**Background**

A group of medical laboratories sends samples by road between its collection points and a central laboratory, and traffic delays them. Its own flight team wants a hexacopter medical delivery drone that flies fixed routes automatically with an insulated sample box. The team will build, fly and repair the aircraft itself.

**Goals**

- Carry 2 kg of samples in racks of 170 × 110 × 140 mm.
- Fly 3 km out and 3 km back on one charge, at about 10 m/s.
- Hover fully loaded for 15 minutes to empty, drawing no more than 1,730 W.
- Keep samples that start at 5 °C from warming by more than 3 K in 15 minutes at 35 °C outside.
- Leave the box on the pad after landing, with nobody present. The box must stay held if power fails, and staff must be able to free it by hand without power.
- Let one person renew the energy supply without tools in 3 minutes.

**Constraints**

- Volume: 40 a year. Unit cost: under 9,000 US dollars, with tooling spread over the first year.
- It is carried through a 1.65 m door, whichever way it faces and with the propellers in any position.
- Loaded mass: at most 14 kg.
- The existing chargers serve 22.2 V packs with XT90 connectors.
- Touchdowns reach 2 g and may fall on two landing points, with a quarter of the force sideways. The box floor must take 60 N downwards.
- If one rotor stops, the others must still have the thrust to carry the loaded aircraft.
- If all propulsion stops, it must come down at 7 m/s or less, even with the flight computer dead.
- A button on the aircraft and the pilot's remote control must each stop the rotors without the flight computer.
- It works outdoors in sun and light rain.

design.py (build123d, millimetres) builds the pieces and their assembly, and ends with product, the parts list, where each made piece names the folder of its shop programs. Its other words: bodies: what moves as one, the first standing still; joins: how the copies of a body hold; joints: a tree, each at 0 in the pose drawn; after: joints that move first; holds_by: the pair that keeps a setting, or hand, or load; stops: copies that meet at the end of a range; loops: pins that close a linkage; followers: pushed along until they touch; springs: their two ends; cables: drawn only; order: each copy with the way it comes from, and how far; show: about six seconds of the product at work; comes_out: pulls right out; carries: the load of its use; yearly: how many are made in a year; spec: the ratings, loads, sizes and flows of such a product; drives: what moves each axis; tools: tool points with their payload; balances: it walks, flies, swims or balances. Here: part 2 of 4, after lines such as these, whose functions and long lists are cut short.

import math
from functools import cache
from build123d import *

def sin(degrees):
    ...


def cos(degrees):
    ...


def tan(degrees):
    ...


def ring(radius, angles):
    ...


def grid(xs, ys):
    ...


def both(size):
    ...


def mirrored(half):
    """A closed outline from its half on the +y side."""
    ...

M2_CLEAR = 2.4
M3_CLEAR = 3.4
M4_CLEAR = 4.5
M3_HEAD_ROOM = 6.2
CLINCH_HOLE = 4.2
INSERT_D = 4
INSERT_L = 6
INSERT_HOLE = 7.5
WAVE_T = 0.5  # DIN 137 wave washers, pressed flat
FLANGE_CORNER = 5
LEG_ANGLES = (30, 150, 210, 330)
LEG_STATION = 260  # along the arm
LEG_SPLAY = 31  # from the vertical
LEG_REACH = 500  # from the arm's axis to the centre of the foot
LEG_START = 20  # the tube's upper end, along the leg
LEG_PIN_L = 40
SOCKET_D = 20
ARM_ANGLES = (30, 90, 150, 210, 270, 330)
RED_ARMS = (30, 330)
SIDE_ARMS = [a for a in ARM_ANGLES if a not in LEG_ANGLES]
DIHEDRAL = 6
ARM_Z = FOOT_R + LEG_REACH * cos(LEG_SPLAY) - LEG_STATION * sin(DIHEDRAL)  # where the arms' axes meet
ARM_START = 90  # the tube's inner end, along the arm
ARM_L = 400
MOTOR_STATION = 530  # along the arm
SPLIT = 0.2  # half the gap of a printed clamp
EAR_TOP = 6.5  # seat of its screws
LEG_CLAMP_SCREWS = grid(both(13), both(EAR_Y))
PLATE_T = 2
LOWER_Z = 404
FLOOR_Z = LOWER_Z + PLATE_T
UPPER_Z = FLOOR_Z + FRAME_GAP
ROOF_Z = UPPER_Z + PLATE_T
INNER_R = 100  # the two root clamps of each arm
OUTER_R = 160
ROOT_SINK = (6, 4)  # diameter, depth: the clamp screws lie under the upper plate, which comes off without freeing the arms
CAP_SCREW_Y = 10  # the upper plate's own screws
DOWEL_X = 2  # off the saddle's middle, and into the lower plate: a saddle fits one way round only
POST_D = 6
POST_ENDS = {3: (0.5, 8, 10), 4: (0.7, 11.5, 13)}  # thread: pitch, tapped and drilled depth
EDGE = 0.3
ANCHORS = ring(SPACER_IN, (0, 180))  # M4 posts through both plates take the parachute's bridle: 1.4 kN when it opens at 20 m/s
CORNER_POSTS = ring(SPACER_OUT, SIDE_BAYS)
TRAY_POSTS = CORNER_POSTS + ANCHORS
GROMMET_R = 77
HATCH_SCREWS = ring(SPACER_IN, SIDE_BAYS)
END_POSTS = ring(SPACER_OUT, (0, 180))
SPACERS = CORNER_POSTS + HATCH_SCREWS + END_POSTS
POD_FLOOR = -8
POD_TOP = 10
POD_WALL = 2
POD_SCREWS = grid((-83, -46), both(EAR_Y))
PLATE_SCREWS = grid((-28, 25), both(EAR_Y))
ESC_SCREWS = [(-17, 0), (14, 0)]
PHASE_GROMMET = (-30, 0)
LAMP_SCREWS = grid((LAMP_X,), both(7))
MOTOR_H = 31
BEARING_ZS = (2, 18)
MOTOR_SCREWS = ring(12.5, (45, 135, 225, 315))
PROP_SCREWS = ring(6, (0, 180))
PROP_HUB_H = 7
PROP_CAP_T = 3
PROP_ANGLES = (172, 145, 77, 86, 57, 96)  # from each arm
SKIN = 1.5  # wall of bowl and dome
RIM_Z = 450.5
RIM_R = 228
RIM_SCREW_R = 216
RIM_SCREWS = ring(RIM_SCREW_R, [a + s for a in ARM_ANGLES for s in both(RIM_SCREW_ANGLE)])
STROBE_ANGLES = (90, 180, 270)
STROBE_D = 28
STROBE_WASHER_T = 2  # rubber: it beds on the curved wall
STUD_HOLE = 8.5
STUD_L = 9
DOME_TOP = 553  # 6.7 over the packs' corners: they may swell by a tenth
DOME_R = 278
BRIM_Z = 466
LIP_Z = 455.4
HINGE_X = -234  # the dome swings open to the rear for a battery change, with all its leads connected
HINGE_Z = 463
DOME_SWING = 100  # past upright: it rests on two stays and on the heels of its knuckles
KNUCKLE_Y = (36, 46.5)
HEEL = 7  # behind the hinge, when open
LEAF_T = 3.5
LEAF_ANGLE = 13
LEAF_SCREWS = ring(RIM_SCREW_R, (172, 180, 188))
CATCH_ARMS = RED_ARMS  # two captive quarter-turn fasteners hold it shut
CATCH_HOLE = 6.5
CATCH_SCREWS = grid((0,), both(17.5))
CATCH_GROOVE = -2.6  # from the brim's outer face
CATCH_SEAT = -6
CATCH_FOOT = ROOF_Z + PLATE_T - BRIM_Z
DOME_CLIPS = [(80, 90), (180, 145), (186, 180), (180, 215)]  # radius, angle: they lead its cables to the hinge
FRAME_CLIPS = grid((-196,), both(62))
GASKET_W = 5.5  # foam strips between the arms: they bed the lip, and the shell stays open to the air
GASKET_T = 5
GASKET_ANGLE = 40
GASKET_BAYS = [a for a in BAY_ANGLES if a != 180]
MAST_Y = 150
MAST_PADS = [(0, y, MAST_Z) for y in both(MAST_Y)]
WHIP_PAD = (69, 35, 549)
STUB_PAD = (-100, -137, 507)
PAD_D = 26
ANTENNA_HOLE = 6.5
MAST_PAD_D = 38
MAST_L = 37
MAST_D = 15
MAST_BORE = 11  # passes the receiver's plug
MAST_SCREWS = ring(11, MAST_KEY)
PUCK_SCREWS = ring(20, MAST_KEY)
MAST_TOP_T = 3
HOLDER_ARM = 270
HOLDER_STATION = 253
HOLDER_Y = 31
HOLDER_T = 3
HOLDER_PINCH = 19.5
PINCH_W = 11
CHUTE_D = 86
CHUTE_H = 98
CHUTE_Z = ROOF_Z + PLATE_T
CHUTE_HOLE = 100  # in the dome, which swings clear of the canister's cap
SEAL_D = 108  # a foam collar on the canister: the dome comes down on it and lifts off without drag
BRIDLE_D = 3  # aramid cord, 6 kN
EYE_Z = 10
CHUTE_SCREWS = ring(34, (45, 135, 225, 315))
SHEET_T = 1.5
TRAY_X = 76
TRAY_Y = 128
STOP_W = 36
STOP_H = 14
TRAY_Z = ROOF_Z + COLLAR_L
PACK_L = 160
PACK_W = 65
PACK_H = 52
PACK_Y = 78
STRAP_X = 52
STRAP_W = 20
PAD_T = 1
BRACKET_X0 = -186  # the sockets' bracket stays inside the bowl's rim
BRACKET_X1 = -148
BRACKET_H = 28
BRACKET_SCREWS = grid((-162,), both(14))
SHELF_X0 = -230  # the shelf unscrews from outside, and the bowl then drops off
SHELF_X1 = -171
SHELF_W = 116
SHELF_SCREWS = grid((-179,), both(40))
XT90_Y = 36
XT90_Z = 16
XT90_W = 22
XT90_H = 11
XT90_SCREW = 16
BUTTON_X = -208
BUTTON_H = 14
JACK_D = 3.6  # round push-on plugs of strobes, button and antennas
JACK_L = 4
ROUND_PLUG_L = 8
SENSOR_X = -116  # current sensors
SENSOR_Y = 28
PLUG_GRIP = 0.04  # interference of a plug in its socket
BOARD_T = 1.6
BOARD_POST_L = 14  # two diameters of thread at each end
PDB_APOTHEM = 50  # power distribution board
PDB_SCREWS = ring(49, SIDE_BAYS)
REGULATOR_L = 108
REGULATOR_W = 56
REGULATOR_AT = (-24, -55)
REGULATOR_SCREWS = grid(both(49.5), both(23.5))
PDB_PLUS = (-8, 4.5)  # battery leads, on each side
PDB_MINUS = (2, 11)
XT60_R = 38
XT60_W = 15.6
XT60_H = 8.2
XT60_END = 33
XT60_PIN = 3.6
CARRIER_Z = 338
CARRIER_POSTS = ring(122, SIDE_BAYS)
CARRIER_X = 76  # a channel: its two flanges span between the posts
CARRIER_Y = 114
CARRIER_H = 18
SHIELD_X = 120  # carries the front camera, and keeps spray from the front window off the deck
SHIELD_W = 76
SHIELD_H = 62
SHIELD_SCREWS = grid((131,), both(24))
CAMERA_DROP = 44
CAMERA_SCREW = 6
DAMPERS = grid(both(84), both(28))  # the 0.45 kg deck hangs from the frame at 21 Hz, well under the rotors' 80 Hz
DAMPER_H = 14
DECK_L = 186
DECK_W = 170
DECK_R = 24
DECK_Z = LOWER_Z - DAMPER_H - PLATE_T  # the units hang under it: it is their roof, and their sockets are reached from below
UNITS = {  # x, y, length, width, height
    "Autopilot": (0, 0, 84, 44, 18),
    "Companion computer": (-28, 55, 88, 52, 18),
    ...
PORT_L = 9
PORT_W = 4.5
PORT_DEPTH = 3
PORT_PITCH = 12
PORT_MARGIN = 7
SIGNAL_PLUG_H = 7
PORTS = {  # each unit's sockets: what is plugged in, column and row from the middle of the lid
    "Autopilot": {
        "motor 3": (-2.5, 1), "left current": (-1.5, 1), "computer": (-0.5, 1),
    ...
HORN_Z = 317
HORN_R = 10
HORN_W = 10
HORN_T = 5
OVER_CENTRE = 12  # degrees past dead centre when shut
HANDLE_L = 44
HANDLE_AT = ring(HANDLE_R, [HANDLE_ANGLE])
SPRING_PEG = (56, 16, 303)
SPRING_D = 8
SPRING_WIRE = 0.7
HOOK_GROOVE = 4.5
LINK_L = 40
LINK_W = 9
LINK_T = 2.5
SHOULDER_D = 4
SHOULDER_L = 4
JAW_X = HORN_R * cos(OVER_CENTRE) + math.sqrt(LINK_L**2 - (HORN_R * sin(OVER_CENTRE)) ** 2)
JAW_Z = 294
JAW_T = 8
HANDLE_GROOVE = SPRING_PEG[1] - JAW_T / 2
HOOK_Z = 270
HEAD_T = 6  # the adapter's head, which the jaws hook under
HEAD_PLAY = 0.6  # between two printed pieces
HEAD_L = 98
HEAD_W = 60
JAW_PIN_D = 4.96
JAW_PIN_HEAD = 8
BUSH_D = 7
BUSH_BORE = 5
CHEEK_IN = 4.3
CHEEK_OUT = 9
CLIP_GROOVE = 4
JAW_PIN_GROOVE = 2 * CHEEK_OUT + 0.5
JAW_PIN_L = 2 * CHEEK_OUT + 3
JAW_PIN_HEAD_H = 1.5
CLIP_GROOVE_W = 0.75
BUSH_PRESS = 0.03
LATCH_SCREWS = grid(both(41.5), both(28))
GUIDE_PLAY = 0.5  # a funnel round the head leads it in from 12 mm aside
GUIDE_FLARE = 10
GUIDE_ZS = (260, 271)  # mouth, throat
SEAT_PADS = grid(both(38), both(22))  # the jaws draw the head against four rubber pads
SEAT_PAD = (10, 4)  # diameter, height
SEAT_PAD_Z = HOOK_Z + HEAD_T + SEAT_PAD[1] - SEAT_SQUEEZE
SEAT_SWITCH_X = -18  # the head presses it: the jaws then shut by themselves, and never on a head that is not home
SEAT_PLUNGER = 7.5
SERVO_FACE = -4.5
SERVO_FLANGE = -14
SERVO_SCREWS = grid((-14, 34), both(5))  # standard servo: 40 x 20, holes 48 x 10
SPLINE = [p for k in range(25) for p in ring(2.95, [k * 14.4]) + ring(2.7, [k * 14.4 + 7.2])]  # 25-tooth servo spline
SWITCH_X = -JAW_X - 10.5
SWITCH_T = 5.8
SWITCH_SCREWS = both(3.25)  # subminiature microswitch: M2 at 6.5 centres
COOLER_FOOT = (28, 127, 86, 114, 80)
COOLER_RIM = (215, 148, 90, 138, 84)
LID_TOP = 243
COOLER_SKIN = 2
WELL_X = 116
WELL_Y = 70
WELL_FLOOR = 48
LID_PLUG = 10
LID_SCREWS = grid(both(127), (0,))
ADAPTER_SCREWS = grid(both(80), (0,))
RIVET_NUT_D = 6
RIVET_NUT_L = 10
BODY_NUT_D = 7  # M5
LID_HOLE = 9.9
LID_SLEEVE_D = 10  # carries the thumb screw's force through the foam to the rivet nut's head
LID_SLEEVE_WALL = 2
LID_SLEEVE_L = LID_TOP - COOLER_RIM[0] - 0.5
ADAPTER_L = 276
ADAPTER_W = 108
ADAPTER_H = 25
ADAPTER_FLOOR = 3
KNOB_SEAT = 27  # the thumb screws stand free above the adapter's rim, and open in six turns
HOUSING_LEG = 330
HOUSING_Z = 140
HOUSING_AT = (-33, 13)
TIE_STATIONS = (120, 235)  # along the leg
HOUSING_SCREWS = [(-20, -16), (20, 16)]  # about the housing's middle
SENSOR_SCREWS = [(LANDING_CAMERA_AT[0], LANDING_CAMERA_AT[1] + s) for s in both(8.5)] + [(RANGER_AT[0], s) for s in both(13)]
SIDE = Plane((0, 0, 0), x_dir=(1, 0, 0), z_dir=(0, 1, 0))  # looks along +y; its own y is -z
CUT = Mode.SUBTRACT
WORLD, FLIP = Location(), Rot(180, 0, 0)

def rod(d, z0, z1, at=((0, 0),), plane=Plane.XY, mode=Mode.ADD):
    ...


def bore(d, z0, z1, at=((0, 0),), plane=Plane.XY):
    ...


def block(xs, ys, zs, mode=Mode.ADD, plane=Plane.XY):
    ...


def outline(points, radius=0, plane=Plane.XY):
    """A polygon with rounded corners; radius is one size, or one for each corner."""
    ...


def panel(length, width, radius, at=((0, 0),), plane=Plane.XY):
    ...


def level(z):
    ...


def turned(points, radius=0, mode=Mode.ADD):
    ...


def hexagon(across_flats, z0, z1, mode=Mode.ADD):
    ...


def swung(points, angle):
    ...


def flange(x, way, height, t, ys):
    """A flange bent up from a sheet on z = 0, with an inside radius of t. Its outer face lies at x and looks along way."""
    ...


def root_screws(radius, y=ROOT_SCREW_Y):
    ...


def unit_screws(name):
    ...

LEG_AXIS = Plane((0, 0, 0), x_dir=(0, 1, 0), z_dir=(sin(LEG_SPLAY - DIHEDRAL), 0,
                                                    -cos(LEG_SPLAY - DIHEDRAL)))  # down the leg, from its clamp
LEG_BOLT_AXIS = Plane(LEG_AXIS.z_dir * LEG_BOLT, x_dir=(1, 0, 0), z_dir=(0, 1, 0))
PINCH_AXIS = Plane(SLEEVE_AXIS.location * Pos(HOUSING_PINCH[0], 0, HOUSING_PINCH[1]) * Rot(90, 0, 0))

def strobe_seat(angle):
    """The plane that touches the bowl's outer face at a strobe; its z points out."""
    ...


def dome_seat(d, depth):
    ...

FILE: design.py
def dome_form(depth, foot=LIP_Z):
    """All that lies a depth or more under the dome's outer face: crown, brim, lip and four antenna seats."""
    radius, centre, brim = DOME_R - depth, DOME_TOP - DOME_R, BRIM_Z - depth
    meet = math.sqrt(radius**2 - (brim - centre) ** 2)
    lip = [(RIM_R - depth / cos(8) - (z - LIP_Z) * tan(8), z) for z in (brim, foot)]
    with BuildPart() as form:
        with BuildSketch(Plane.XZ) as section:
            with BuildLine():
                RadiusArc((0, centre + radius), (meet, brim), radius)
                Polyline((meet, brim), *lip, (0, foot), (0, centre + radius))
            make_face()
            fillet(section.vertices().sort_by_distance((meet, brim, 0))[0], 20 + depth)
            fillet(section.vertices().sort_by_distance((*lip[0], 0))[0], 5 - depth)
        revolve(axis=Axis.Z)
        for d, pads in ((MAST_PAD_D, MAST_PADS), (PAD_D, (WHIP_PAD, STUB_PAD))):  # seats
            for x, y, z in pads:
                add(Pos(x, y, z - depth) * Rot(0, 0, 90) * dome_seat(d, depth))
    return form.part


def make_dome():
    with BuildPart() as dome:
        add(dome_form(0))
        add(dome_form(SKIN, LIP_Z - 1), mode=CUT)
        bore(CHUTE_HOLE, BRIM_Z, DOME_TOP + 1)
        bore(M3_CLEAR, BRIM_Z - 2, BRIM_Z + 1, LEAF_SCREWS)
        bore(CATCH_HOLE, BRIM_Z - 2, BRIM_Z + 1, ring(RIM_SCREW_R, CATCH_ARMS))
        bore(MAST_BORE, BRIM_Z, DOME_TOP, [pad[:2] for pad in MAST_PADS])
        bore(M3_CLEAR, BRIM_Z, DOME_TOP, [(x, pad + y) for pad in both(MAST_Y) for x, y in MAST_SCREWS])
        bore(ANTENNA_HOLE, BRIM_Z, DOME_TOP, [WHIP_PAD[:2], STUB_PAD[:2]])
    return dome.part


def make_dome_seal():
    with BuildPart() as seal:
        rod(SEAL_D, 0, GASKET_T)
        bore(CHUTE_D, 0, GASKET_T)
        extrude(panel(CHUTE_D + 2 * BRIDLE_D + 1, BRIDLE_D + 1, 1.5), GASKET_T, mode=CUT)
    return seal.part


def make_hinge_leaf():
    """Lies on the dome's brim and up its flank; two knuckles hang outside the lip."""
    top, (heel_x, heel_z) = BRIM_Z + LEAF_T, swung([(-HEEL, ROOF_Z + PLATE_T - HINGE_Z)], -DOME_SWING)[0]
    toe_x, toe_z = swung([(2 - HEEL, ROOF_Z + PLATE_T - HINGE_Z)], -DOME_SWING)[0]
    section = [(222, BRIM_Z), (202.3, BRIM_Z), (195.3, 473.4), (197.8, 475.8), (203.8, top), (222, top)]
    knuckle = [(19, BRIM_Z - HINGE_Z), (35, 6.5), (16, 14), (heel_x, heel_z), (toe_x, toe_z), (-4.5, -5), (5, -5), (5, BRIM_Z - HINGE_Z)]
    with BuildPart() as leaf:
        revolve(outline(section, [0, 20, 0, 1, 16, 1.5], Plane.XZ.rotated((0, 0, 180 - LEAF_ANGLE))), Axis.Z, 2 * LEAF_ANGLE)
        for way in both(1):
            side = Plane((HINGE_X, way * KNUCKLE_Y[1], HINGE_Z), x_dir=(1, 0, 0), z_dir=(0, -1, 0))
            extrude(outline(knuckle, [0, 0, 12, 0, 0, 4, 4, 2], side), way * (KNUCKLE_Y[1] - KNUCKLE_Y[0]))
            bore(INSERT_D, 0, way * INSERT_HOLE, plane=side)
        bore(M3_CLEAR, BRIM_Z, top, LEAF_SCREWS)
        bore(M3_HEAD_ROOM, top, top + 2, LEAF_SCREWS)
    return leaf.part


def make_catch_stud():
    with BuildPart() as stud:
        turned([(0, CATCH_SEAT - 4), (1.2, CATCH_SEAT - 4), (3, CATCH_SEAT - 2), (3, CATCH_SEAT), (0, CATCH_SEAT)])
        ramps = [(-1.4, -4), (1.4, -4), (1.4, -0.8), (0.3, 0), (-0.3, 0), (-1.4, -0.8)]  # they draw the dome down as the stud turns
        extrude(outline([(x, CATCH_SEAT + z) for x, z in ramps], 0, Plane.XZ), 4, both=True, mode=Mode.INTERSECT)
        rod(2.7, CATCH_SEAT - 1, 0)
        rod(6, CATCH_GROOVE - 1.3, CATCH_GROOVE)
        rod(CLIP_GROOVE, CATCH_GROOVE, 0)
        rod(6, CATCH_GROOVE + CLIP_GROOVE_W, WAVE_T)
        rod(12, WAVE_T, 2.5)
        extrude(outline([(-5, 2), (5, 2), (12, 9), (12, 16), (-12, 16), (-12, 9)], [0, 0, 4, 4, 4, 4], Plane.YZ), 1, both=True)
    return stud.part


def make_catch_receptacle():
    with BuildPart() as receptacle:
        extrude(panel(8, 43, 3.5, plane=level(CATCH_FOOT)), 4)
        rod(10, CATCH_FOOT, CATCH_SEAT + 1.5)
        bore(7.5, CATCH_FOOT, CATCH_SEAT)
        block(both(3.3), both(1.7), (CATCH_SEAT, 0), CUT)
        bore(3, CATCH_FOOT, CATCH_FOOT + 4, CATCH_SCREWS)
    return receptacle.part


def make_cable_clip():
    with BuildPart() as clip:
        rod(11, 0, 1)
        block(both(2.5), both(4.5), (0, 8))
        block(both(2.5), both(3.5), (1, 7), CUT)
        block(both(2.5), both(0.5), (7, 8), CUT)
    return clip.part


def make_rim_gasket():
    with BuildPart() as gasket:
        revolve(outline([(RIM_R - GASKET_W, 0), (RIM_R, 0), (RIM_R, GASKET_T), (RIM_R - GASKET_W, GASKET_T)], 0, Plane.XZ), Axis.Z,
                GASKET_ANGLE)
    return gasket.part


def make_strobe():
    r = STROBE_D / 2
    with BuildPart() as lamp:
        turned([(0, -STUD_L), (4, -STUD_L), (4, 0), (6.5, 0), (r, 1), (r, 5), (r - 2, 5), (r - 2, 12), (0, 12)],
               [0, 0, 0, 0, 0, 1, 0, 6, 0])
        bore(JACK_D, -STUD_L, JACK_L - STUD_L)
    return lamp.part


def make_antenna_mast():
    r, under = MAST_D / 2, MAST_L - MAST_TOP_T
    with BuildPart() as mast:
        turned([(0, 0), (15.5, 0), (15, 9), (r, 11), (r, under), (25, under), (25, MAST_L), (0, MAST_L)], [0, 0, 1.5, 4, 4, 1, 0, 0])
        bore(MAST_BORE, 0, MAST_L)
        bore(INSERT_D, 0, INSERT_HOLE, MAST_SCREWS)
        bore(M3_CLEAR, under, MAST_L, PUCK_SCREWS)
    return mast.part


def make_satellite_receiver():
    with BuildPart() as puck:
        turned([(0, 0), (25, 0), (31, 2), (31, 17), (0, 19)], [0, 0, 2, 7, 0])
        bore(3, 0, 6, PUCK_SCREWS)
    return puck.part


def antenna(profile, jack=True):
    """A bulkhead antenna on an M6 stud, with an MCX jack or a fixed lead."""
    with BuildPart() as piece:
        turned([(0, -STUD_L), (3, -STUD_L), (3, 0), *profile, (0, profile[-1][1])], [0] * (len(profile) + 2) + [profile[-1][0] / 3, 0])
        if jack:
            bore(JACK_D, -STUD_L, JACK_L - STUD_L)
    return piece.part


def make_whip_antenna():
    return antenna([(6.5, 0), (6.5, 30), (5, 60), (2.5, 128)])


def make_cellular_antenna():
    return antenna([(9.5, 0), (9, 48)])


def make_control_antenna():
    return antenna([(15, 0), (15, 16), (11, 36)], jack=False)


def make_parachute_canister():
    with BuildPart() as canister:
        rod(CHUTE_D, 0, CHUTE_H)
        bore(CHUTE_D - 3, 12, CHUTE_H)  # the ejector fills the base
        bore(3, 0, 8, CHUTE_SCREWS)
        block(both(CHUTE_D), both(BRIDLE_D / 2 + 0.5), (CHUTE_H - 6, CHUTE_H), CUT)  # the bridle's two legs leave here
    return canister.part


def make_parachute_canopy():
    with BuildPart() as pack:
        rod(CHUTE_D - 3, 12, CHUTE_H - 6)
        fillet(pack.edges().filter_by(GeomType.CIRCLE), 6)
    return pack.part


def make_parachute_cap():
    r = CHUTE_D / 2
    with BuildPart() as cap:
        turned([(0, 7), (r - 3, 7), (r - 3, -5), (r - 1.5, -5), (r - 1.5, 0), (r - 0.5, 0), (r - 1, 9), (0, 9)], [0, 0, 0, 0, 0, 0, 2, 0])
        block(both(CHUTE_D), both(BRIDLE_D / 2 + 0.5), (-5, 0), CUT)
    return cap.part


# ---------------------------------------------------------------- supply and avionics


def make_battery_tray():
    with BuildPart() as tray:
        extrude(panel(2 * TRAY_X, 2 * TRAY_Y, 6), SHEET_T)
        for y in both(PACK_Y):
            ys = (y - STOP_W / 2, y + STOP_W / 2)
            block(both(PACK_L / 2), ys, (0, SHEET_T))
            for way in both(1):
                flange(way * (PACK_L / 2 + 2 * SHEET_T), way, STOP_H, SHEET_T, ys)  # end stops
            extrude(panel(STRAP_W + 3, 4, 1.4, grid(both(STRAP_X), (y - PACK_W / 2 - 2, y + PACK_W / 2 + 2))), SHEET_T, mode=CUT)
            extrude(panel(66, 44, 8, [(0, y + math.copysign(4, y))]), SHEET_T, mode=CUT)
        bore(CHUTE_D + 2, 0, SHEET_T)
        bore(M3_CLEAR, 0, SHEET_T, CORNER_POSTS)
        bore(M4_CLEAR, 0, SHEET_T, ANCHORS)
    return tray.part


def make_tray_pad():
    with BuildPart() as pad:
        extrude(panel(PACK_L, PACK_W - 1, 3), PAD_T)
    return pad.part


def make_battery():
    with BuildPart() as pack:
        block(both(PACK_L / 2), both(PACK_W / 2), (0, PACK_H))
        fillet(pack.edges().filter_by(Axis.X), 5)
        chamfer(pack.faces().filter_by(Axis.X).edges(), 1.5)
    return pack.part


def make_battery_strap():
    with BuildPart() as strap:
        for t, mode in ((1, Mode.ADD), (0, CUT)):
            y, low, high = PACK_W / 2 + t, -PAD_T - SHEET_T - t, PACK_H + t
            extrude(outline([(-y, low), (y, low), (y, high), (-y, high)], [t, t, 5 + t, 5 + t], Plane.YZ), STRAP_W / 2, both=True,
                    mode=mode)
    return strap.part


def make_socket_bracket():
    t, face = PLATE_T, Plane.YZ.offset(BRACKET_X1)
    with BuildPart() as bracket:
        extrude(outline(mirrored([(BRACKET_X0, SHELF_W / 2), (BRACKET_X1 - 2 * t, SHELF_W / 2)]), [5, 0, 0, 5]), t)
        flange(BRACKET_X1, 1, BRACKET_H, t, both(SHELF_W / 2))
        bore(M3_CLEAR, 0, t, BRACKET_SCREWS)
        bore(CLINCH_HOLE, 0, t, SHELF_SCREWS)
        extrude(panel(XT90_W + 0.6, XT90_H + 0.6, 1, grid(both(XT90_Y), (XT90_Z,)), face), -t, mode=CUT)
        bore(M3_CLEAR, -t, 0, [(y + s, XT90_Z) for y in both(XT90_Y) for s in both(XT90_SCREW)], face)
    return bracket.part


def make_rear_shelf():
    with BuildPart() as shelf:
        extrude(outline(mirrored([(SHELF_X0, SHELF_W / 2), (SHELF_X1, SHELF_W / 2)]), 5), PLATE_T)
        bore(M3_CLEAR, 0, PLATE_T, SHELF_SCREWS)
        bore(STUD_HOLE, 0, PLATE_T, [(BUTTON_X, 0)])
    return shelf.part


def make_battery_socket():
    """XT90 panel socket; z points out of the panel, which lies on z = 0."""
    with BuildPart() as socket:
        extrude(panel(2 * XT90_SCREW + 8, XT90_H + 3, 3), -5)
        extrude(panel(XT90_W, XT90_H, 1.5, plane=level(-8)), 20)
        extrude(panel(XT90_W - 2, XT90_H - 2, 1, plane=level(2)), 10, mode=CUT)
        bore(3, -5, 0, grid(both(XT90_SCREW), (0,)))
    return socket.part


def make_battery_plug():
    with BuildPart() as plug:
        extrude(panel(XT90_W - 2 + PLUG_GRIP, XT90_H - 2 + PLUG_GRIP, 1, plane=level(2)), 10)
        extrude(panel(XT90_W, XT90_H, 1.5, plane=level(12)), 22)
    return plug.part


def make_arm_socket():
    """XT60PW board socket; its pins stand at x = 0."""
    with BuildPart() as socket:
        block((-2, 9.5), both(XT60_W / 2), (0, XT60_H))
        block((9.5, 17), both(XT60_W / 2 - 1), (1, XT60_H - 1))
    return socket.part


def make_arm_plug():
    with BuildPart() as plug:
        block((9.5, XT60_END), both(XT60_W / 2), (0.1, XT60_H))
        chamfer(plug.edges().filter_by(Axis.X).group_by(Axis.Y)[0], 1.2)
        block((9.5, 17), both((XT60_W - PLUG_GRIP) / 2 - 1), (1 + PLUG_GRIP / 2, XT60_H - 1 - PLUG_GRIP / 2), CUT)
    return plug.part


def make_arming_button():
    with BuildPart() as button:
        rod(12, 0, BUTTON_H)
        bore(JACK_D, BUTTON_H - JACK_L, BUTTON_H)
        rod(8, -7, 0)
        rod(5, -10, -7)
    return button.part


def make_current_sensor():
    with BuildPart() as sensor:
        extrude(panel(18, 16, 2), 22)
        bore(7, -9, 9, [(0, XT90_Z)], Plane.YZ)  # the plus lead runs through
    return sensor.part


def make_distribution_board():
    with BuildPart() as board:
        hexagon(2 * PDB_APOTHEM, 0, BOARD_T)
        bore(3.2, 0, BOARD_T, PDB_SCREWS)
        bore(4.4, 0, BOARD_T, [(x, s) for x, y in (PDB_PLUS, PDB_MINUS) for s in both(y)])
        bore(2.7, 0, BOARD_T, [p for a in ARM_ANGLES for p in swung(grid((XT60_R,), both(XT60_PIN)), a)])
    return board.part


def make_receiver_regulator():
    with BuildPart() as regulator:
        block(both(5.8), both(4.25), (0, 10.4))
        chamfer(regulator.edges().group_by(Axis.Z)[-1], 0.5)
    return regulator.part


def make_regulator_board():
    with BuildPart() as board:
        block(both(REGULATOR_L / 2), both(REGULATOR_W / 2), (0, BOARD_T))
        bore(3.2, 0, BOARD_T, REGULATOR_SCREWS)
    return board.part


def make_avionics_deck():
    with BuildPart() as deck:
        extrude(panel(DECK_L, DECK_W, DECK_R), PLATE_T)
        bore(M3_CLEAR, 0, PLATE_T, DAMPERS + [p for name in UNITS for p in unit_screws(name)])
        bore(M3_CLEAR, 0, PLATE_T, [(REGULATOR_AT[0] + x, REGULATOR_AT[1] + y) for x, y in REGULATOR_SCREWS])
    return deck.part


def port_floor(name, use):
    (x, y, _, width, height), (column, row) = UNITS[name], PORTS[name][use]
    return Pos(x + column * PORT_PITCH, y + row * (width / 2 - PORT_MARGIN), PORT_DEPTH - height) * FLIP


def port_outline(grip, plane=Plane.XY):
    """Two clipped corners key the plug."""
    x, y = (PORT_L + grip) / 2, (PORT_W + grip) / 2
    return outline([(-x, -y), (x, -y), (x, y - 1), (x - 1, y), (1 - x, y), (-x, y - 1)], 0, plane)


def make_unit(name):
    """A cased unit at its place under the deck, with keyed JST-GH sockets in its lid."""
    x, y, length, width, height = UNITS[name]
    with BuildPart() as case:
        extrude(panel(length, width, 3, [(x, y)]), -height)
        chamfer(case.edges().group_by(Axis.Z)[0], 1)
        for use in PORTS[name]:
            extrude(port_outline(0, Plane(port_floor(name, use))), PORT_DEPTH, mode=CUT)
        bore(3, -5, 0, unit_screws(name))
    return case.part


def make_signal_plug():
    with BuildPart() as plug:
        extrude(port_outline(PLUG_GRIP), SIGNAL_PLUG_H)
        chamfer(plug.edges().group_by(Axis.Z)[0], EDGE)
    return plug.part


def make_round_plug():
    r = (JACK_D + PLUG_GRIP) / 2
    with BuildPart() as plug:
        turned([(0, 0.5 - JACK_L), (r - 0.4, 0.5 - JACK_L), (r, 1 - JACK_L), (r, 0), (2.5, 0), (2.5, ROUND_PLUG_L), (0, ROUND_PLUG_L)])
    return plug.part


def make_damper():
    with BuildPart() as bobbin:
        turned([(0, 0), (6, 0), (6, 2), (4, DAMPER_H / 2), (6, DAMPER_H - 2), (6, DAMPER_H), (0, DAMPER_H)])
        bore(3, 0, 5)
        bore(3, DAMPER_H - 5, DAMPER_H)
    return bobbin.part


def make_camera_shield():
    with BuildPart() as shield:
        extrude(outline(mirrored([(SHIELD_X + SHEET_T, SHIELD_W / 2), (SHIELD_X + 16.5, SHIELD_W / 2)]), [0, 4, 4, 0]), SHEET_T)
        flange(SHIELD_X - SHEET_T, -1, SHIELD_H, SHEET_T, both(SHIELD_W / 2))
        fillet(shield.edges().filter_by(Axis.X).group_by(Axis.Z)[-1], FLANGE_CORNER)
        bore(M3_CLEAR, 0, SHEET_T, SHIELD_SCREWS)
        bore(M3_CLEAR, SHIELD_X - SHEET_T, SHIELD_X, grid(both(CAMERA_SCREW), (CAMERA_DROP,)), Plane.YZ)
    return shield.part


def make_front_camera():
    with BuildPart() as camera:
        extrude(panel(22, 22, 3), 17)
        rod(14, 17, 28)
        bore(10, 27, 28)
        bore(3, 0, 5, grid(both(CAMERA_SCREW), (0,)))
    return camera.part


# ---------------------------------------------------------------- cargo latch


def make_cargo_carrier():
    x = CARRIER_X - 2 * PLATE_T
    half = [(-x, CARRIER_Y), (-52, CARRIER_Y), (-36, 84), (36, 84), (52, CARRIER_Y), (x, CARRIER_Y)]
    with BuildPart() as carrier:
        extrude(outline(mirrored(half), [0, 5, 5, 5, 5, 0] * 2), PLATE_T)
        for way in both(1):
            flange(way * CARRIER_X, way, CARRIER_H, PLATE_T, both(CARRIER_Y))
        fillet(carrier.edges().filter_by(Axis.X).group_by(Axis.Z)[-1], FLANGE_CORNER)
        extrude(panel(60, 30, 8, grid((0,), both(56))), PLATE_T, mode=CUT)
        extrude(panel(56, 40, 8), PLATE_T, mode=CUT)
        bore(M3_CLEAR, 0, PLATE_T, CARRIER_POSTS + LATCH_SCREWS)
    return carrier.part


HORN_PLANE = Plane(Pos(0, JAW_T / 2, HORN_Z) * Rot(0, -OVER_CENTRE, 0) * Plane.XZ.location)  # the horn's outer face, latch shut
SPRING_HOOK = HORN_PLANE.from_local_coords((*HANDLE_AT[0], JAW_T / 2 - SPRING_PEG[1]))
SPRING_WAY = (Vector(SPRING_PEG) - SPRING_HOOK).normalized()
SPRING_L = (Vector(SPRING_PEG) - SPRING_HOOK).length - POST_D  # between handle and peg


def head_guide(grow, top):
    rows = zip((GUIDE_FLARE + grow, grow, grow), (*GUIDE_ZS, top))
    return [panel(HEAD_L + 2 * out, HEAD_W + 2 * out, 5 + out, plane=level(z)) for out, z in rows]


def make_latch_housing():
    seat, roof, pivots = HOOK_Z + HEAD_T + HEAD_PLAY, CARRIER_Z - 3, grid(both(JAW_X), (-JAW_Z,))
    with BuildPart() as housing:
        extrude(panel(93, 66, 5, plane=level(roof)), CARRIER_Z - roof)
        loft(head_guide(GUIDE_PLAY + 2.5, seat + 3.5), ruled=True)
        loft(head_guide(GUIDE_PLAY, seat), ruled=True, mode=CUT)
        rod(SEAT_PAD[0] + 5, seat, SEAT_PAD_Z + 3, SEAT_PADS)
        rod(8, seat, CARRIER_Z, LATCH_SCREWS)
        back = [(-46, seat), (46, seat), (58, JAW_Z - 4), (58, JAW_Z + 8), (46, CARRIER_Z), (-66, CARRIER_Z), (-66, JAW_Z + 8),
                (-58, JAW_Z - 4)]
        extrude(outline(back, 0, Plane.XZ.offset(CHEEK_IN)), CHEEK_OUT - CHEEK_IN)
        front = [(-46, seat), (46, seat), (58, JAW_Z - 4), (56, JAW_Z + 7), (44, JAW_Z + 7), (34, JAW_Z - 4), (-34, JAW_Z - 4),
                 (-44, JAW_Z + 7), (-56, JAW_Z + 7), (-58, JAW_Z - 4)]
        extrude(outline(front, [0, 0] + [4] * 8, Plane.XZ.offset(-CHEEK_OUT)), CHEEK_OUT - CHEEK_IN)
        block((-19, 39), (SERVO_FLANGE, -CHEEK_IN), (HORN_Z - 13, roof))  # servo seat
        block((-10.3, 30.3), (SERVO_FLANGE, 0), (HORN_Z - 10.3, HORN_Z + 10.3), CUT)
        block((HORN_R - 2.8, HORN_R + 4), (HORN_W / 2, 18), (0, HORN_T), plane=HORN_PLANE)  # the horn's stop, past dead centre
        peg_x, peg_y, peg_z = SPRING_PEG
        rod(12, CHEEK_IN, CHEEK_OUT, [(peg_x, -peg_z)], SIDE)
        for d, y0, y1 in ((POST_D, CHEEK_OUT, peg_y - 1), (HOOK_GROOVE, peg_y - 1, peg_y + 1), (POST_D, peg_y + 1, peg_y + 4)):
            rod(d, y0, y1, [(peg_x, -peg_z)], SIDE)  # grooved for the spring's hook
        block((SEAT_SWITCH_X - 7, SEAT_SWITCH_X + 7), (0, CHEEK_OUT), (seat, seat + 11))
        block((SEAT_SWITCH_X - 7, SEAT_SWITCH_X + 7), (CHEEK_OUT, CHEEK_OUT + 7), (seat, seat + 4), CUT)
        bore(1.7, 0, CHEEK_OUT, [(SEAT_SWITCH_X + x, -HOOK_Z - HEAD_T - SEAT_PLUNGER) for x in SWITCH_SCREWS], SIDE)
        for way in both(1):
            block((way * 38, way * 70), both(CHEEK_IN), (GUIDE_ZS[0], JAW_Z), CUT)
        bore(SEAT_PAD[0] + 1.5, seat, SEAT_PAD_Z, SEAT_PADS)
        bore(BUSH_BORE + 0.2, -CHEEK_OUT, CHEEK_OUT, pivots, SIDE)
        bore(INSERT_D, CARRIER_Z - INSERT_HOLE, CARRIER_Z, LATCH_SCREWS)
        bore(2.3, SERVO_FLANGE, SERVO_FLANGE + 8.5, [(x, z - HORN_Z) for x, z in SERVO_SCREWS], SIDE)
        slots = [(SWITCH_X, z - HORN_Z) for z in SWITCH_SCREWS]  # the switch is set 1 mm either way
        extrude(panel(M2_CLEAR + 2, M2_CLEAR, 1.1, slots, SIDE.offset(-CHEEK_OUT)), CHEEK_OUT - CHEEK_IN, mode=CUT)
    return housing.part


def make_jaw():
    tail, hook = HORN_Z - JAW_Z, HOOK_Z - JAW_Z
    corners = [(-4.5, tail + 5), (4.5, tail + 5), (4.5, 14), (10, -2), (10, hook - 6), (-4, hook - 6), (-8, hook - 2),
               (-8, hook - 0.4), (-3.5, hook), (3, hook), (3, -10), (-7.5, -5)]  # a ramp at the tip lifts the head
    with BuildPart() as jaw:
        extrude(outline(corners, [3, 3, 10, 10, 5, 2, 1, 0.5, 10, 3, 3, 4]), JAW_T)
        bore(BUSH_D, 0, JAW_T)
        bore(3, 0, JAW_T, [(0, tail)])
    return jaw.part


def make_jaw_bush():
    with BuildPart() as bush:
        rod(BUSH_D + BUSH_PRESS, 0, JAW_T)
        chamfer(bush.edges().filter_by(GeomType.CIRCLE), EDGE)
        bore(BUSH_BORE, 0, JAW_T)
    return bush.part


def make_jaw_pin():
    r, groove = JAW_PIN_D / 2, JAW_PIN_GROOVE
    with BuildPart() as pin:
        turned([(0, -JAW_PIN_HEAD_H), (JAW_PIN_HEAD / 2, -JAW_PIN_HEAD_H), (JAW_PIN_HEAD / 2, 0), (r, 0), (r, groove),
                (CLIP_GROOVE / 2, groove), (CLIP_GROOVE / 2, groove + CLIP_GROOVE_W),
                (r, groove + CLIP_GROOVE_W), (r, JAW_PIN_L - 0.5), (r - 0.5, JAW_PIN_L), (0, JAW_PIN_L)])  # groove to DIN 6799
    return pin.part


def make_horn():
    with BuildPart() as horn:
        with BuildSketch():
            Polygon(*grid(both(HORN_R), (0,)), *HANDLE_AT, align=None)
            offset(amount=HORN_W / 2)
            Polygon(*SPLINE, align=None, mode=CUT)
        extrude(amount=HORN_T)
        bore(3, 0, HORN_T, grid(both(HORN_R), (0,)))
        bore(M3_CLEAR, 0, HORN_T, HANDLE_AT)
    return horn.part


def make_release_handle():
    pitch, tapped_to, drilled_to = POST_ENDS[3]
    with BuildPart() as handle:
        rod(POST_D, 0, HANDLE_L)
        chamfer(handle.edges().filter_by(GeomType.CIRCLE), EDGE)
        turned([(r, HANDLE_GROOVE + z) for r, z in mirrored([(HOOK_GROOVE / 2, 1), (POST_D, 1)])], mode=CUT)  # for the spring's hook
        bore(3, 0, tapped_to)
        bore(3 - pitch, 0, drilled_to)
    return handle.part


def make_latch_spring():
    with BuildPart() as spring:
        rod(SPRING_D, 0, SPRING_L)
        bore(SPRING_D - 2 * SPRING_WIRE, 0, SPRING_L)
    return spring.part


def make_link():
    with BuildPart() as link:
        with BuildSketch():
            with Locations((LINK_L / 2, 0)):
                SlotCenterToCenter(LINK_L, LINK_W)
        extrude(amount=LINK_T)
        bore(SHOULDER_D, 0, LINK_T, [(0, 0), (LINK_L, 0)])
    return link.part


def make_servo_case():
    with BuildPart() as case:
        extrude(panel(40, 20, 1.5, [(10, 0)], level(SERVO_FACE)), -37)
        extrude(panel(54, 19, 1.5, [(10, 0)], level(SERVO_FLANGE)), -2.5)
        rod(13, SERVO_FACE, SERVO_FACE + 2.5)
        bore(6, SERVO_FACE - 6, 0)
        bore(9, SERVO_FACE - 6, SERVO_FACE - 3)
        bore(3.4, SERVO_FLANGE - 2.5, SERVO_FLANGE, SERVO_SCREWS)
    return case.part


def make_servo_output():
    shoulder = JAW_T / 2 - HORN_T
    with BuildPart() as shaft:
        rod(8.9, SERVO_FACE - 5.95, SERVO_FACE - 3.05)
        rod(5.95, SERVO_FACE - 4, shoulder)
        extrude(outline(SPLINE, 0, level(shoulder)), HORN_T - 0.2)
        bore(3, shoulder - 2, JAW_T / 2)
    return shaft.part


def make_latch_switch():
    with BuildPart() as switch:
        block((-1.5, 5), both(6.4), (0, SWITCH_T))
        block((2, 5), both(0.7), (1.4, 4.4), CUT)
        bore(2.3, 0, SWITCH_T, grid((0,), SWITCH_SCREWS))
    return switch.part


def make_switch_plunger(tip):
    """Drawn pressed in."""
    with BuildPart() as plunger:
        block((2.5, tip), both(0.65), (1.45, 4.35))
    return plunger.part


# ---------------------------------------------------------------- cooler


def cooler_section(z, inset):
    """Four bulging sides with round corners; above the rim the sides stand upright."""
    share = min((z - COOLER_FOOT[0]) / (COOLER_RIM[0] - COOLER_FOOT[0]), 1)
    mid_x, mid_y, x, y = (a + (b - a) * share - inset for a, b in zip(COOLER_FOOT[1:], COOLER_RIM[1:]))
    with BuildSketch(level(z)) as section:
        with BuildLine():
            for s in both(1):
                ThreePointArc((s * x, -s * y), (s * mid_x, 0), (s * x, s * y))
                ThreePointArc((s * x, s * y), (0, s * mid_y), (-s * x, s * y))
        make_face()
        fillet(section.vertices(), 12 - inset)
    return section.sketch

def cooler_form(depth):
    """All that lies a depth or more inside the cooler's double wall."""
    foot, rim, floor = COOLER_FOOT[0] + depth, COOLER_RIM[0] - depth, WELL_FLOOR - depth
    with BuildPart() as well:
        loft([panel(2 * (WELL_X - 16 + depth), 2 * (WELL_Y - 4 + depth), 24 + depth, plane=level(floor)),
              panel(2 * (WELL_X + depth), 2 * (WELL_Y + depth), 24 + depth, plane=level(rim))], ruled=True)
        fillet(well.edges().group_by(Axis.Z)[0], 8 + depth)
    with BuildPart() as form:
        loft([cooler_section(foot, depth), cooler_section(rim, depth)], ruled=True)
        fillet(form.edges().group_by(Axis.Z)[0], 6 - depth)
        add(well.part, mode=CUT)
        fillet(form.edges().group_by(Axis.Z)[-1], 3 - depth)
        loft([panel(186 + depth, 126 + depth, 22, plane=level(foot)), panel(180 + depth, 120 + depth, 19, plane=level(foot + 1.5))],
             ruled=True, mode=CUT)  # sunk panel
    return form.part


def lid_form(depth):
    rim = COOLER_RIM[0] + depth
    with BuildPart() as form:
        loft([cooler_section(rim, depth - 1.5), cooler_section(LID_TOP - depth, depth)], ruled=True)
        fillet(form.edges().group_by(Axis.Z)[-1], 5 - depth)
        fillet(form.edges().group_by(Axis.Z)[0], 3 - depth)
        loft([panel(2 * (WELL_X - 3 - depth), 2 * (WELL_Y - 2.5 - depth), 23 - depth, plane=level(rim - LID_PLUG)),
              panel(2 * (WELL_X - 1.5 - depth), 2 * (WELL_Y - 1.5 - depth), 23 - depth, plane=level(rim))], ruled=True)  # plug
        fillet(form.edges().group_by(Axis.Z)[0], 4 - depth)
        fillet(form.faces().filter_by(Plane.XY).sort_by(Axis.Z)[1].inner_wires()[0].edges(), 1 + depth)
    return form.part


def make_cooler_body():
    with BuildPart() as body:
        add(cooler_form(0))
        add(cooler_form(COOLER_SKIN), mode=CUT)
        bore(BODY_NUT_D, COOLER_RIM[0] - 5, COOLER_RIM[0], LID_SCREWS)
    return body.part


def make_cooler_foam():
    with BuildPart() as foam:
        add(cooler_form(COOLER_SKIN))
        bore(BODY_NUT_D, COOLER_RIM[0] - RIVET_NUT_L - 2, COOLER_RIM[0], LID_SCREWS)
    return foam.part


def make_cooler_lid():
    with BuildPart() as lid:
        add(lid_form(0))
        add(lid_form(COOLER_SKIN), mode=CUT)
        bore(LID_HOLE, COOLER_RIM[0], LID_TOP, LID_SCREWS)
        bore(RIVET_NUT_D, LID_TOP - 5, LID_TOP, ADAPTER_SCREWS)
    return lid.part


def make_lid_foam():
    with BuildPart() as foam:
        add(lid_form(COOLER_SKIN))
        bore(LID_HOLE, COOLER_RIM[0], LID_TOP, LID_SCREWS)
        bore(RIVET_NUT_D, LID_TOP - RIVET_NUT_L - 2, LID_TOP, ADAPTER_SCREWS)
    return foam.part


def make_lid_sleeve():
    with BuildPart() as sleeve:
        rod(LID_SLEEVE_D, 0, LID_SLEEVE_L)
        bore(LID_SLEEVE_D - 2 * LID_SLEEVE_WALL, 0, LID_SLEEVE_L)
    return sleeve.part


def make_box_adapter():
    hook = HOOK_Z - LID_TOP
    with BuildPart() as adapter:
        extrude(panel(ADAPTER_L, ADAPTER_W, 26), ADAPTER_H)
        extrude(panel(ADAPTER_L - 4, ADAPTER_W - 4, 24, plane=level(ADAPTER_FLOOR)), ADAPTER_H, mode=CUT)
        extrude(panel(66, 18, 8, grid((-78, 0, 78), both(39))), ADAPTER_FLOOR, mode=CUT)
        for y in both(25):
            block(both(ADAPTER_L / 2 - 1), (y - 1.2, y + 1.2), (0, 14))  # ribs, neck and head
        extrude(panel(72, 52, 4), hook)
        extrude(panel(HEAD_L, HEAD_W, 5, plane=level(hook)), HEAD_T)
        extrude(panel(66, 47, 2), hook, mode=CUT)
        chamfer(adapter.edges().group_by(Axis.Z)[-1], 2)
        rod(14, 0, KNOB_SEAT, LID_SCREWS)
        for x, _ in LID_SCREWS:
            block((x - 1, x + 1), both(25), (0, 14))
        bore(5.5, 0, KNOB_SEAT, LID_SCREWS)
        bore(8.4, 0, 12, LID_SCREWS)  # room for the ring that keeps the screw captive
        bore(M4_CLEAR, 0, ADAPTER_FLOOR, ADAPTER_SCREWS)
        bore(8, 0, 0.5, ADAPTER_SCREWS)
    return adapter.part


# ---------------------------------------------------------------- standard parts


def shank(d, length):
    turned([(0, 0), (0, -length), (0.38 * d, -length), (d / 2, 0.12 * d - length), (d / 2, 0)])


@cache
def make_cap_screw(d, length):
    head, key = {2: (3.8, 1.5), 3: (5.5, 2.5)}[d]
    with BuildPart() as screw:
        shank(d, length)
        turned([(0, 0), (head / 2, 0), (head / 2, 0.9 * d), (head / 2 - 0.08 * d, d), (0, d)])
        hexagon(key, 0.45 * d, d, CUT)
    return screw.part


@cache
def make_button_screw(d, length):
    with BuildPart() as screw:
        shank(d, length)
        turned([(0, 0), (0.95 * d, 0), (0.95 * d, 0.1 * d), (0.75 * d, 0.36 * d), (0.42 * d, 0.55 * d), (0, 0.55 * d)])
        hexagon({3: 2, 4: 2.5}[d], 0.22 * d, d, CUT)
    return screw.part


def make_tapping_screw(d, length):
    with BuildPart() as screw:
        turned([(0, -length), (0.1 * d, -length), (d / 2, 0.8 * d - length), (d / 2, 0), (0.95 * d, 0), (0.95 * d, 0.48 * d),
                (0.62 * d, 0.83 * d), (0, 0.83 * d)])
        block(both(0.45 * d), both(0.1 * d), (0.4 * d, d), CUT)
        block(both(0.1 * d), both(0.45 * d), (0.4 * d, d), CUT)
    return screw.part


def make_thumb_screw(d, length):
    neck, top = 1.2 * d, 2.6 * d
    with BuildPart() as screw:
        shank(d, length)
        rod(2 * d, 0, neck)
        rod(4 * d, neck, top)
        bore(0.8, neck, top, ring(2 * d, range(0, 360, 15)))
    return screw.part


def make_eye_bolt():
    with BuildPart() as bolt:
        shank(4, 16)
        turned([(0, 0), (5, 0), (5, 2), (3.5, 4.5), (0, 4.5)])
        with Locations(Plane.XZ.location * Pos(0, EYE_Z)):
            Torus(7, 2)
    return bolt.part


def make_o_ring(inside, cord):
    with BuildPart() as o_ring:
        Torus((inside + cord) / 2, cord / 2)
    return o_ring.part


def make_seat_pad():
    with BuildPart() as pad:
        turned([(0, 0), (0, -SEAT_PAD[1]), (0.42 * SEAT_PAD[0], -SEAT_PAD[1]), (SEAT_PAD[0] / 2, 0)])
    return pad.part


def make_shoulder_screw():
    with BuildPart() as screw:
        shank(3, 4.5)
        rod(SHOULDER_D - 0.04, 0, SHOULDER_L)
        rod(7, SHOULDER_L, SHOULDER_L + 3)
        hexagon(2, SHOULDER_L + 1, SHOULDER_L + 3, CUT)
    return screw.part


def make_washer(inside, outside, thick):
    with BuildPart() as washer:
        rod(outside, 0, thick)
        bore(inside, 0, thick)
    return washer.part


def make_dowel(d, length):
    with BuildPart() as dowel:
        rod(d, 0, length)
        chamfer(dowel.edges().filter_by(GeomType.CIRCLE), d / 10)
    return dowel.part


def make_insert():
    with BuildPart() as insert:
        rod(INSERT_D, -INSERT_L, 0)
        bore(3, -INSERT_L, 0)
    return insert.part


def make_lock_nut(d):
    flats, top = {2: (4, 2.2), 3: (5.5, 4)}[d]
    with BuildPart() as nut:
        hexagon(flats, 0, 0.8 * d)
        turned([(0, 0), (0.47 * flats, 0), (0.47 * flats, top - 0.6), (0.4 * flats, top), (0, top)])
        bore(d, 0, top)
    return nut.part


def make_thin_nut(d):
    with BuildPart() as nut:
        hexagon({6: 10, 8: 13}[d], 0, d / 2)
        turned([(0, 0), (0.8 * d, 0), (d, 0.12 * d), (d, 0.38 * d), (0.8 * d, d / 2), (0, d / 2)], mode=Mode.INTERSECT)
        bore(d, 0, d)
    return nut.part


def make_clinch_nut():
    with BuildPart() as nut:
        rod(6.3, 0, 1.5)
        rod(CLINCH_HOLE, -0.9, 0)
        bore(3, -1, 2)
    return nut.part


def make_rivet_nut(thread, d):
    with BuildPart() as nut:
        rod(d, -RIVET_NUT_L, 0)
        rod(d + 1, 0, 0.5)
        bore(thread, -RIVET_NUT_L, 1)
    return nut.part


def make_e_clip():
    with BuildPart() as clip:
        rod(9, 0, 0.7)
        bore(CLIP_GROOVE, 0, 0.7)
        block((0, 5), both(1.65), (0, 0.7), CUT)
    return clip.part


# ---------------------------------------------------------------- places


def arm(angle, station):
    """On an arm's axis: x runs out along the tube."""
    return Rot(0, 0, angle) * Pos(0, 0, ARM_Z) * Rot(0, -DIHEDRAL, 0) * Pos(station, 0, 0)


def above(points, z, frames=(WORLD,)):
    return [frame * Pos(x, y, z) for frame in frames for x, y in points]


def below(points, z, frames=(WORLD,)):
    return [place * FLIP for place in above(points, z, frames)]


def under_dome(radius, angle):
    """On the dome's inner face: z points in, and x round the dome."""
    inner = DOME_R - SKIN - 0.05
    return Pos(0, 0, DOME_TOP - DOME_R) * Rot(0, 0, angle + 90) * Rot(math.degrees(math.asin(radius / inner)), 0, 0) * Pos(0, 0, inner) * FLIP


MIDDLE = [(0, 0)]
PODS = [arm(a, MOTOR_STATION) for a in ARM_ANGLES]
RED_PODS = [pod for pod, a in zip(PODS, ARM_ANGLES) if a in RED_ARMS]
BLACK_PODS = [pod for pod, a in zip(PODS, ARM_ANGLES) if a not in RED_ARMS]
MOTORS = above(MIDDLE, POD_TOP + PLATE_T, PODS)
ROTORS = [motor * Rot(0, 0, a) for motor, a in zip(MOTORS, PROP_ANGLES)]
LEG_CLAMPS = [arm(a, LEG_STATION) for a in LEG_ANGLES]
LEGS = [clamp * LEG_AXIS.location for clamp in LEG_CLAMPS]
LEG_BOLTS = [clamp * LEG_BOLT_AXIS.location for clamp in LEG_CLAMPS]
HOUSING_R = LEG_STATION * cos(DIHEDRAL) + (ARM_Z + LEG_STATION * sin(DIHEDRAL) - HOUSING_Z) * tan(LEG_SPLAY)
HOUSING = Pos(*ring(HOUSING_R, [HOUSING_LEG])[0], HOUSING_Z)
SENSORS = HOUSING * Pos(*HOUSING_AT)
HOLDER = arm(HOLDER_ARM, HOLDER_STATION)
PINCHES = [HOUSING * PINCH_AXIS.location, HOLDER * Pos(0, 0, HOLDER_PINCH) * Plane.XZ.location]
STROBES = [strobe_seat(a).location for a in STROBE_ANGLES]
MASTS = [Pos(*pad) for pad in MAST_PADS]
DOME_ANTENNAS = [Pos(*WHIP_PAD), Pos(*STUB_PAD)]
HINGES = [Plane((HINGE_X, s * KNUCKLE_Y[1], HINGE_Z), x_dir=(1, 0, 0), z_dir=(0, s, 0)).location for s in both(1)]
CATCHES = [Rot(0, 0, a) * Pos(RIM_SCREW_R, 0, BRIM_Z) for a in CATCH_ARMS]
SOCKETS = [Plane((BRACKET_X1, y, FLOOR_Z + XT90_Z), x_dir=(0, -1, 0), z_dir=(-1, 0, 0)).location for y in both(XT90_Y)]
CAMERA = Pos(SHIELD_X, 0, LOWER_Z - CAMERA_DROP) * Plane.YZ.location
DECK = Pos(0, 0, DECK_Z)
PDB = Pos(0, 0, FLOOR_Z + BOARD_POST_L)
ARM_SOCKETS = [PDB * Rot(0, 0, a) * Pos(XT60_R, 0, BOARD_T) for a in ARM_ANGLES]
REGULATOR = DECK * Pos(*REGULATOR_AT, -BOARD_POST_L) * Rot(0, 180, 0)
SERVO = Pos(0, 0, HORN_Z) * SIDE.location
HORN = HORN_PLANE.location
JAWS = [Rot(0, 0, a) * Pos(JAW_X, JAW_T / 2, JAW_Z) * Plane.XZ.location for a in (0, 180)]
JAW_PINS = [Pos(x, CHEEK_OUT, JAW_Z) * Plane.XZ.location for x in both(JAW_X)]
HORN_PINS = [(s * HORN_R * cos(OVER_CENTRE), JAW_T / 2, HORN_Z + s * HORN_R * sin(OVER_CENTRE)) for s in both(1)]
TAIL_PINS = [(x, JAW_T / 2, HORN_Z) for x in both(JAW_X)]
LINK_PINS = [Pos(*pin) * SIDE.location for pin in HORN_PINS + TAIL_PINS]
LINKS = [Plane(Vector(a) + Vector(0, (SHOULDER_L + 0.8 - LINK_T) / 2, 0), x_dir=Vector(b) - Vector(a), z_dir=(0, 1, 0)).location
         for a, b in zip(HORN_PINS, TAIL_PINS)]
SWITCH = Pos(SWITCH_X, -CHEEK_IN, HORN_Z) * SIDE.location
SEAT_SWITCH = Plane((SEAT_SWITCH_X, CHEEK_OUT, HOOK_Z + HEAD_T + SEAT_PLUNGER), x_dir=(0, 0, -1), z_dir=(0, 1, 0)).location
SPRING = Plane(SPRING_HOOK + SPRING_WAY * POST_D / 2, x_dir=(0, 1, 0), z_dir=SPRING_WAY).location
HANDLE = HORN * Pos(*HANDLE_AT[0])

AT = {  # where the copies of each repeated piece stand
    "Spacer": above(SPACERS, FLOOR_Z),
    "Anchor post": above(ANCHORS, FLOOR_Z),
    "Anchor screw, thread lock": below(ANCHORS, LOWER_Z),
    "Eye bolt, thread lock": above(ANCHORS, TRAY_Z + SHEET_T),
    "Inner saddle": [Rot(0, 0, a) * Pos(INNER_R, 0, FLOOR_Z) for a in ARM_ANGLES],
    "Outer saddle": [Rot(0, 0, a) * Pos(OUTER_R, 0, FLOOR_Z) for a in ARM_ANGLES],
    "Inner cap": [Rot(0, 0, a) * Pos(INNER_R, 0, UPPER_Z) * Rot(0, 180, 0) for a in ARM_ANGLES],
    "Outer cap": [Rot(0, 0, a) * Pos(OUTER_R, 0, UPPER_Z) * Rot(0, 180, 0) for a in ARM_ANGLES],
    "Key dowel": above(ring(INNER_R + DOWEL_X, ARM_ANGLES), LOWER_Z),
    "Arm dowel": above(ring(OUTER_R + DOWEL_X, ARM_ANGLES), LOWER_Z),
    "Lower frame screw, thread lock": below(root_screws(INNER_R) + root_screws(OUTER_R) + SPACERS, LOWER_Z),
    "Upper frame screw, thread lock": above(root_screws(INNER_R, CAP_SCREW_Y) + END_POSTS, ROOF_Z) + above(HATCH_SCREWS, CHUTE_Z),
    "Shell bracket screw, thread lock": above(root_screws(OUTER_R, CAP_SCREW_Y), ROOF_Z + PLATE_T),
    "Inner clamp screw, thread lock": above(root_screws(INNER_R), UPPER_Z - ROOT_SINK[1]),
    "Outer clamp screw, thread lock": above(root_screws(OUTER_R), UPPER_Z - ROOT_SINK[1]),
    "Grommet": above(ring(GROMMET_R, ARM_ANGLES), LOWER_Z),
    "Motor grommet": above([PHASE_GROMMET], POD_TOP, PODS),
    "Window edging": [Pos(0, 0, z) * Rot(0, 0, a) for z in (LOWER_Z, UPPER_Z) for a in (0, 180)],
    "Clinch nut": below(BRACKET_SCREWS, LOWER_Z) + above(SHIELD_SCREWS, FLOOR_Z) + above(SHELF_SCREWS, FLOOR_Z + PLATE_T),
    "Shell bracket": [Rot(0, 0, a) * Pos(0, 0, ROOF_Z) for a in sorted((*RED_ARMS, *SIDE_ARMS))],
    "Leg arm tube": [arm(a, ARM_START) for a in LEG_ANGLES],
    "Side arm tube": [arm(a, ARM_START) for a in SIDE_ARMS],
    "Tube bung": [arm(a, station) * Rot(0, way, 0) for a in ARM_ANGLES for station, way in ((ARM_START, 90), (ARM_START + ARM_L, -90))],
    "Pod insert": [place for pod in PODS for place in above(POD_SCREWS, -SPLIT, [pod]) + above(PLATE_SCREWS, POD_TOP, [pod])],
    "Pod screw, thread lock": above(POD_SCREWS, EAR_TOP, PODS),
    "Motor plate": above(MIDDLE, POD_TOP, PODS),
    "Plate screw, thread lock": above(PLATE_SCREWS, 0, MOTORS),
    "Motor screw, thread lock": below(MOTOR_SCREWS, POD_TOP, PODS),
    "Motor bearing": [motor * Pos(0, 0, z) for motor in MOTORS for z in BEARING_ZS],
    "Hub plate": above(MIDDLE, MOTOR_H + PROP_HUB_H, ROTORS),
    "Hub screw, thread lock": above(PROP_SCREWS, MOTOR_H + PROP_HUB_H + PROP_CAP_T, ROTORS),
    "Speed controller": PODS,
    "Phase plug": PODS,
    "Position lamp": above(MIDDLE, POD_FLOOR, PODS),
    "Floor screw, nylon patch": above(ESC_SCREWS + LAMP_SCREWS, POD_FLOOR + POD_WALL, PODS),
    "Leg pin": [clamp * SIDE.offset(-LEG_PIN_L / 2).location for clamp in LEG_CLAMPS],
    "Leg insert": above(LEG_CLAMP_SCREWS, -SPLIT, LEG_CLAMPS),
    "Leg clamp screw, thread lock": above(LEG_CLAMP_SCREWS, EAR_TOP, LEG_CLAMPS),
    "Leg tube": above(MIDDLE, LEG_START, LEGS),
    "Leg bolt": above(MIDDLE, SOCKET_D / 2, LEG_BOLTS),
    "Leg lock nut": below(MIDDLE, -SOCKET_D / 2, LEG_BOLTS),
    "Red foot": below(MIDDLE, LEG_REACH, [LEGS[0], LEGS[3]]),
    "Black foot": below(MIDDLE, LEG_REACH, LEGS[1:3]),
    "Pinch screw": above(MIDDLE, PINCH_W / 2, PINCHES),
    "Pinch lock nut": below(MIDDLE, -PINCH_W / 2, PINCHES),
    "Cable tie": [LEGS[3] * Pos(0, 0, z) for z in TIE_STATIONS],
    "Housing insert": below(HOUSING_SCREWS, 0, [SENSORS]),
    "Housing screw, thread lock": below(HOUSING_SCREWS, -PLATE_T, [SENSORS]),
    "Sensor screw, nylon patch": below(SENSOR_SCREWS, -PLATE_T, [SENSORS]),
    "Rim post": below(RIM_SCREWS, BRIM_Z - SKIN),
    "Rim washer": below(RIM_SCREWS, RIM_Z),
    "Rim screw, nylon patch": below(RIM_SCREWS, RIM_Z - 0.5),
    "Rim gasket": [Rot(0, 0, a - GASKET_ANGLE / 2) * Pos(0, 0, RIM_Z + SKIN) for a in GASKET_BAYS],
    "Leaf insert": HINGES,
    "Hinge screw, thread lock": HINGES,
    "Leaf screw": above(LEAF_SCREWS, BRIM_Z + LEAF_T),
    "Leaf washer": below(LEAF_SCREWS, BRIM_Z - SKIN),
    "Leaf lock nut": below(LEAF_SCREWS, BRIM_Z - SKIN - 0.5),
    "Catch stud": CATCHES,
    "Catch wave washer": CATCHES,
    "Catch clip": above(MIDDLE, CATCH_GROOVE, CATCHES),
    "Catch screw, thread lock": below(CATCH_SCREWS, ROOF_Z - BRIM_Z, CATCHES),
    "Dome cable clip": [under_dome(*clip) for clip in DOME_CLIPS],
    "Frame cable clip": [place * Rot(0, 0, 90) for place in above(FRAME_CLIPS, ROOF_Z + PLATE_T)],
    "Strobe": above(MIDDLE, 0.05, STROBES),
    "Strobe washer": below(MIDDLE, 0.3 - SKIN, STROBES),
    "Strobe nut": below(MIDDLE, 0.3 - SKIN - STROBE_WASHER_T, STROBES),
    "Satellite receiver": above(MIDDLE, MAST_L, MASTS),
    "Receiver screw, nylon patch": below(PUCK_SCREWS, MAST_L - MAST_TOP_T, MASTS),
    "Mast insert": below(MAST_SCREWS, 0, MASTS),
    "Mast washer": below(MAST_SCREWS, -SKIN, MASTS),
    "Mast screw, nylon patch": below(MAST_SCREWS, -SKIN - 0.5, MASTS),
    "Antenna wave washer": below(MIDDLE, -SKIN, DOME_ANTENNAS) + below([(0, HOLDER_Y)], -HOLDER_T, [HOLDER]),
    "Antenna nut": below(MIDDLE, -SKIN - WAVE_T, DOME_ANTENNAS) + below([(0, HOLDER_Y)], -HOLDER_T - WAVE_T, [HOLDER]),
    "Coax plug": below(MIDDLE, -STUD_L, DOME_ANTENNAS),
    "Round plug": below(MIDDLE, -STUD_L, STROBES) + above([(BUTTON_X, 0)], FLOOR_Z + BUTTON_H),
    "Canister screw, thread lock": below(CHUTE_SCREWS, ROOF_Z),
    "Tray collar": above(TRAY_POSTS, ROOF_Z),
    "Tray screw, thread lock": above(CORNER_POSTS, TRAY_Z + SHEET_T),
    "Tray pad": above(grid((0,), both(PACK_Y)), TRAY_Z + SHEET_T),
    "Battery": above(grid((0,), both(PACK_Y)), TRAY_Z + SHEET_T + PAD_T),
    "Strap": above(grid(both(STRAP_X), both(PACK_Y)), TRAY_Z + SHEET_T + PAD_T),
    "Bracket screw, thread lock": above(BRACKET_SCREWS, FLOOR_Z + PLATE_T),
    "Shelf screw, thread lock": below(SHELF_SCREWS, LOWER_Z),
    "Socket screw, nylon patch": above(grid(both(XT90_SCREW), (0,)), PLATE_T, SOCKETS),
    "Current sensor": above(grid((SENSOR_X,), both(SENSOR_Y)), FLOOR_Z),
    "Arm socket": ARM_SOCKETS,
    "Arm plug": ARM_SOCKETS,
    "Board post": above(PDB_SCREWS, -BOARD_POST_L, [PDB]) + above(REGULATOR_SCREWS, -BOARD_POST_L, [REGULATOR]),
    "Board post screw, nylon patch": below(PDB_SCREWS, -BOARD_POST_L - PLATE_T, [PDB]) + below(REGULATOR_SCREWS, -BOARD_POST_L - PLATE_T,
                                                                                               [REGULATOR]),
    "Board screw, nylon patch": above(PDB_SCREWS, BOARD_T, [PDB]) + above(REGULATOR_SCREWS, BOARD_T, [REGULATOR]),
    "Carrier post": above(CARRIER_POSTS, CARRIER_Z + PLATE_T),
    "Post screw, thread lock": above(CARRIER_POSTS, FLOOR_Z),
    "Carrier screw, thread lock": below(CARRIER_POSTS, CARRIER_Z),
    "Damper": above(DAMPERS, DECK_Z + PLATE_T),
    "Damper screw, nylon patch": above(DAMPERS, FLOOR_Z),
    "Deck screw, nylon patch": below(DAMPERS, DECK_Z),
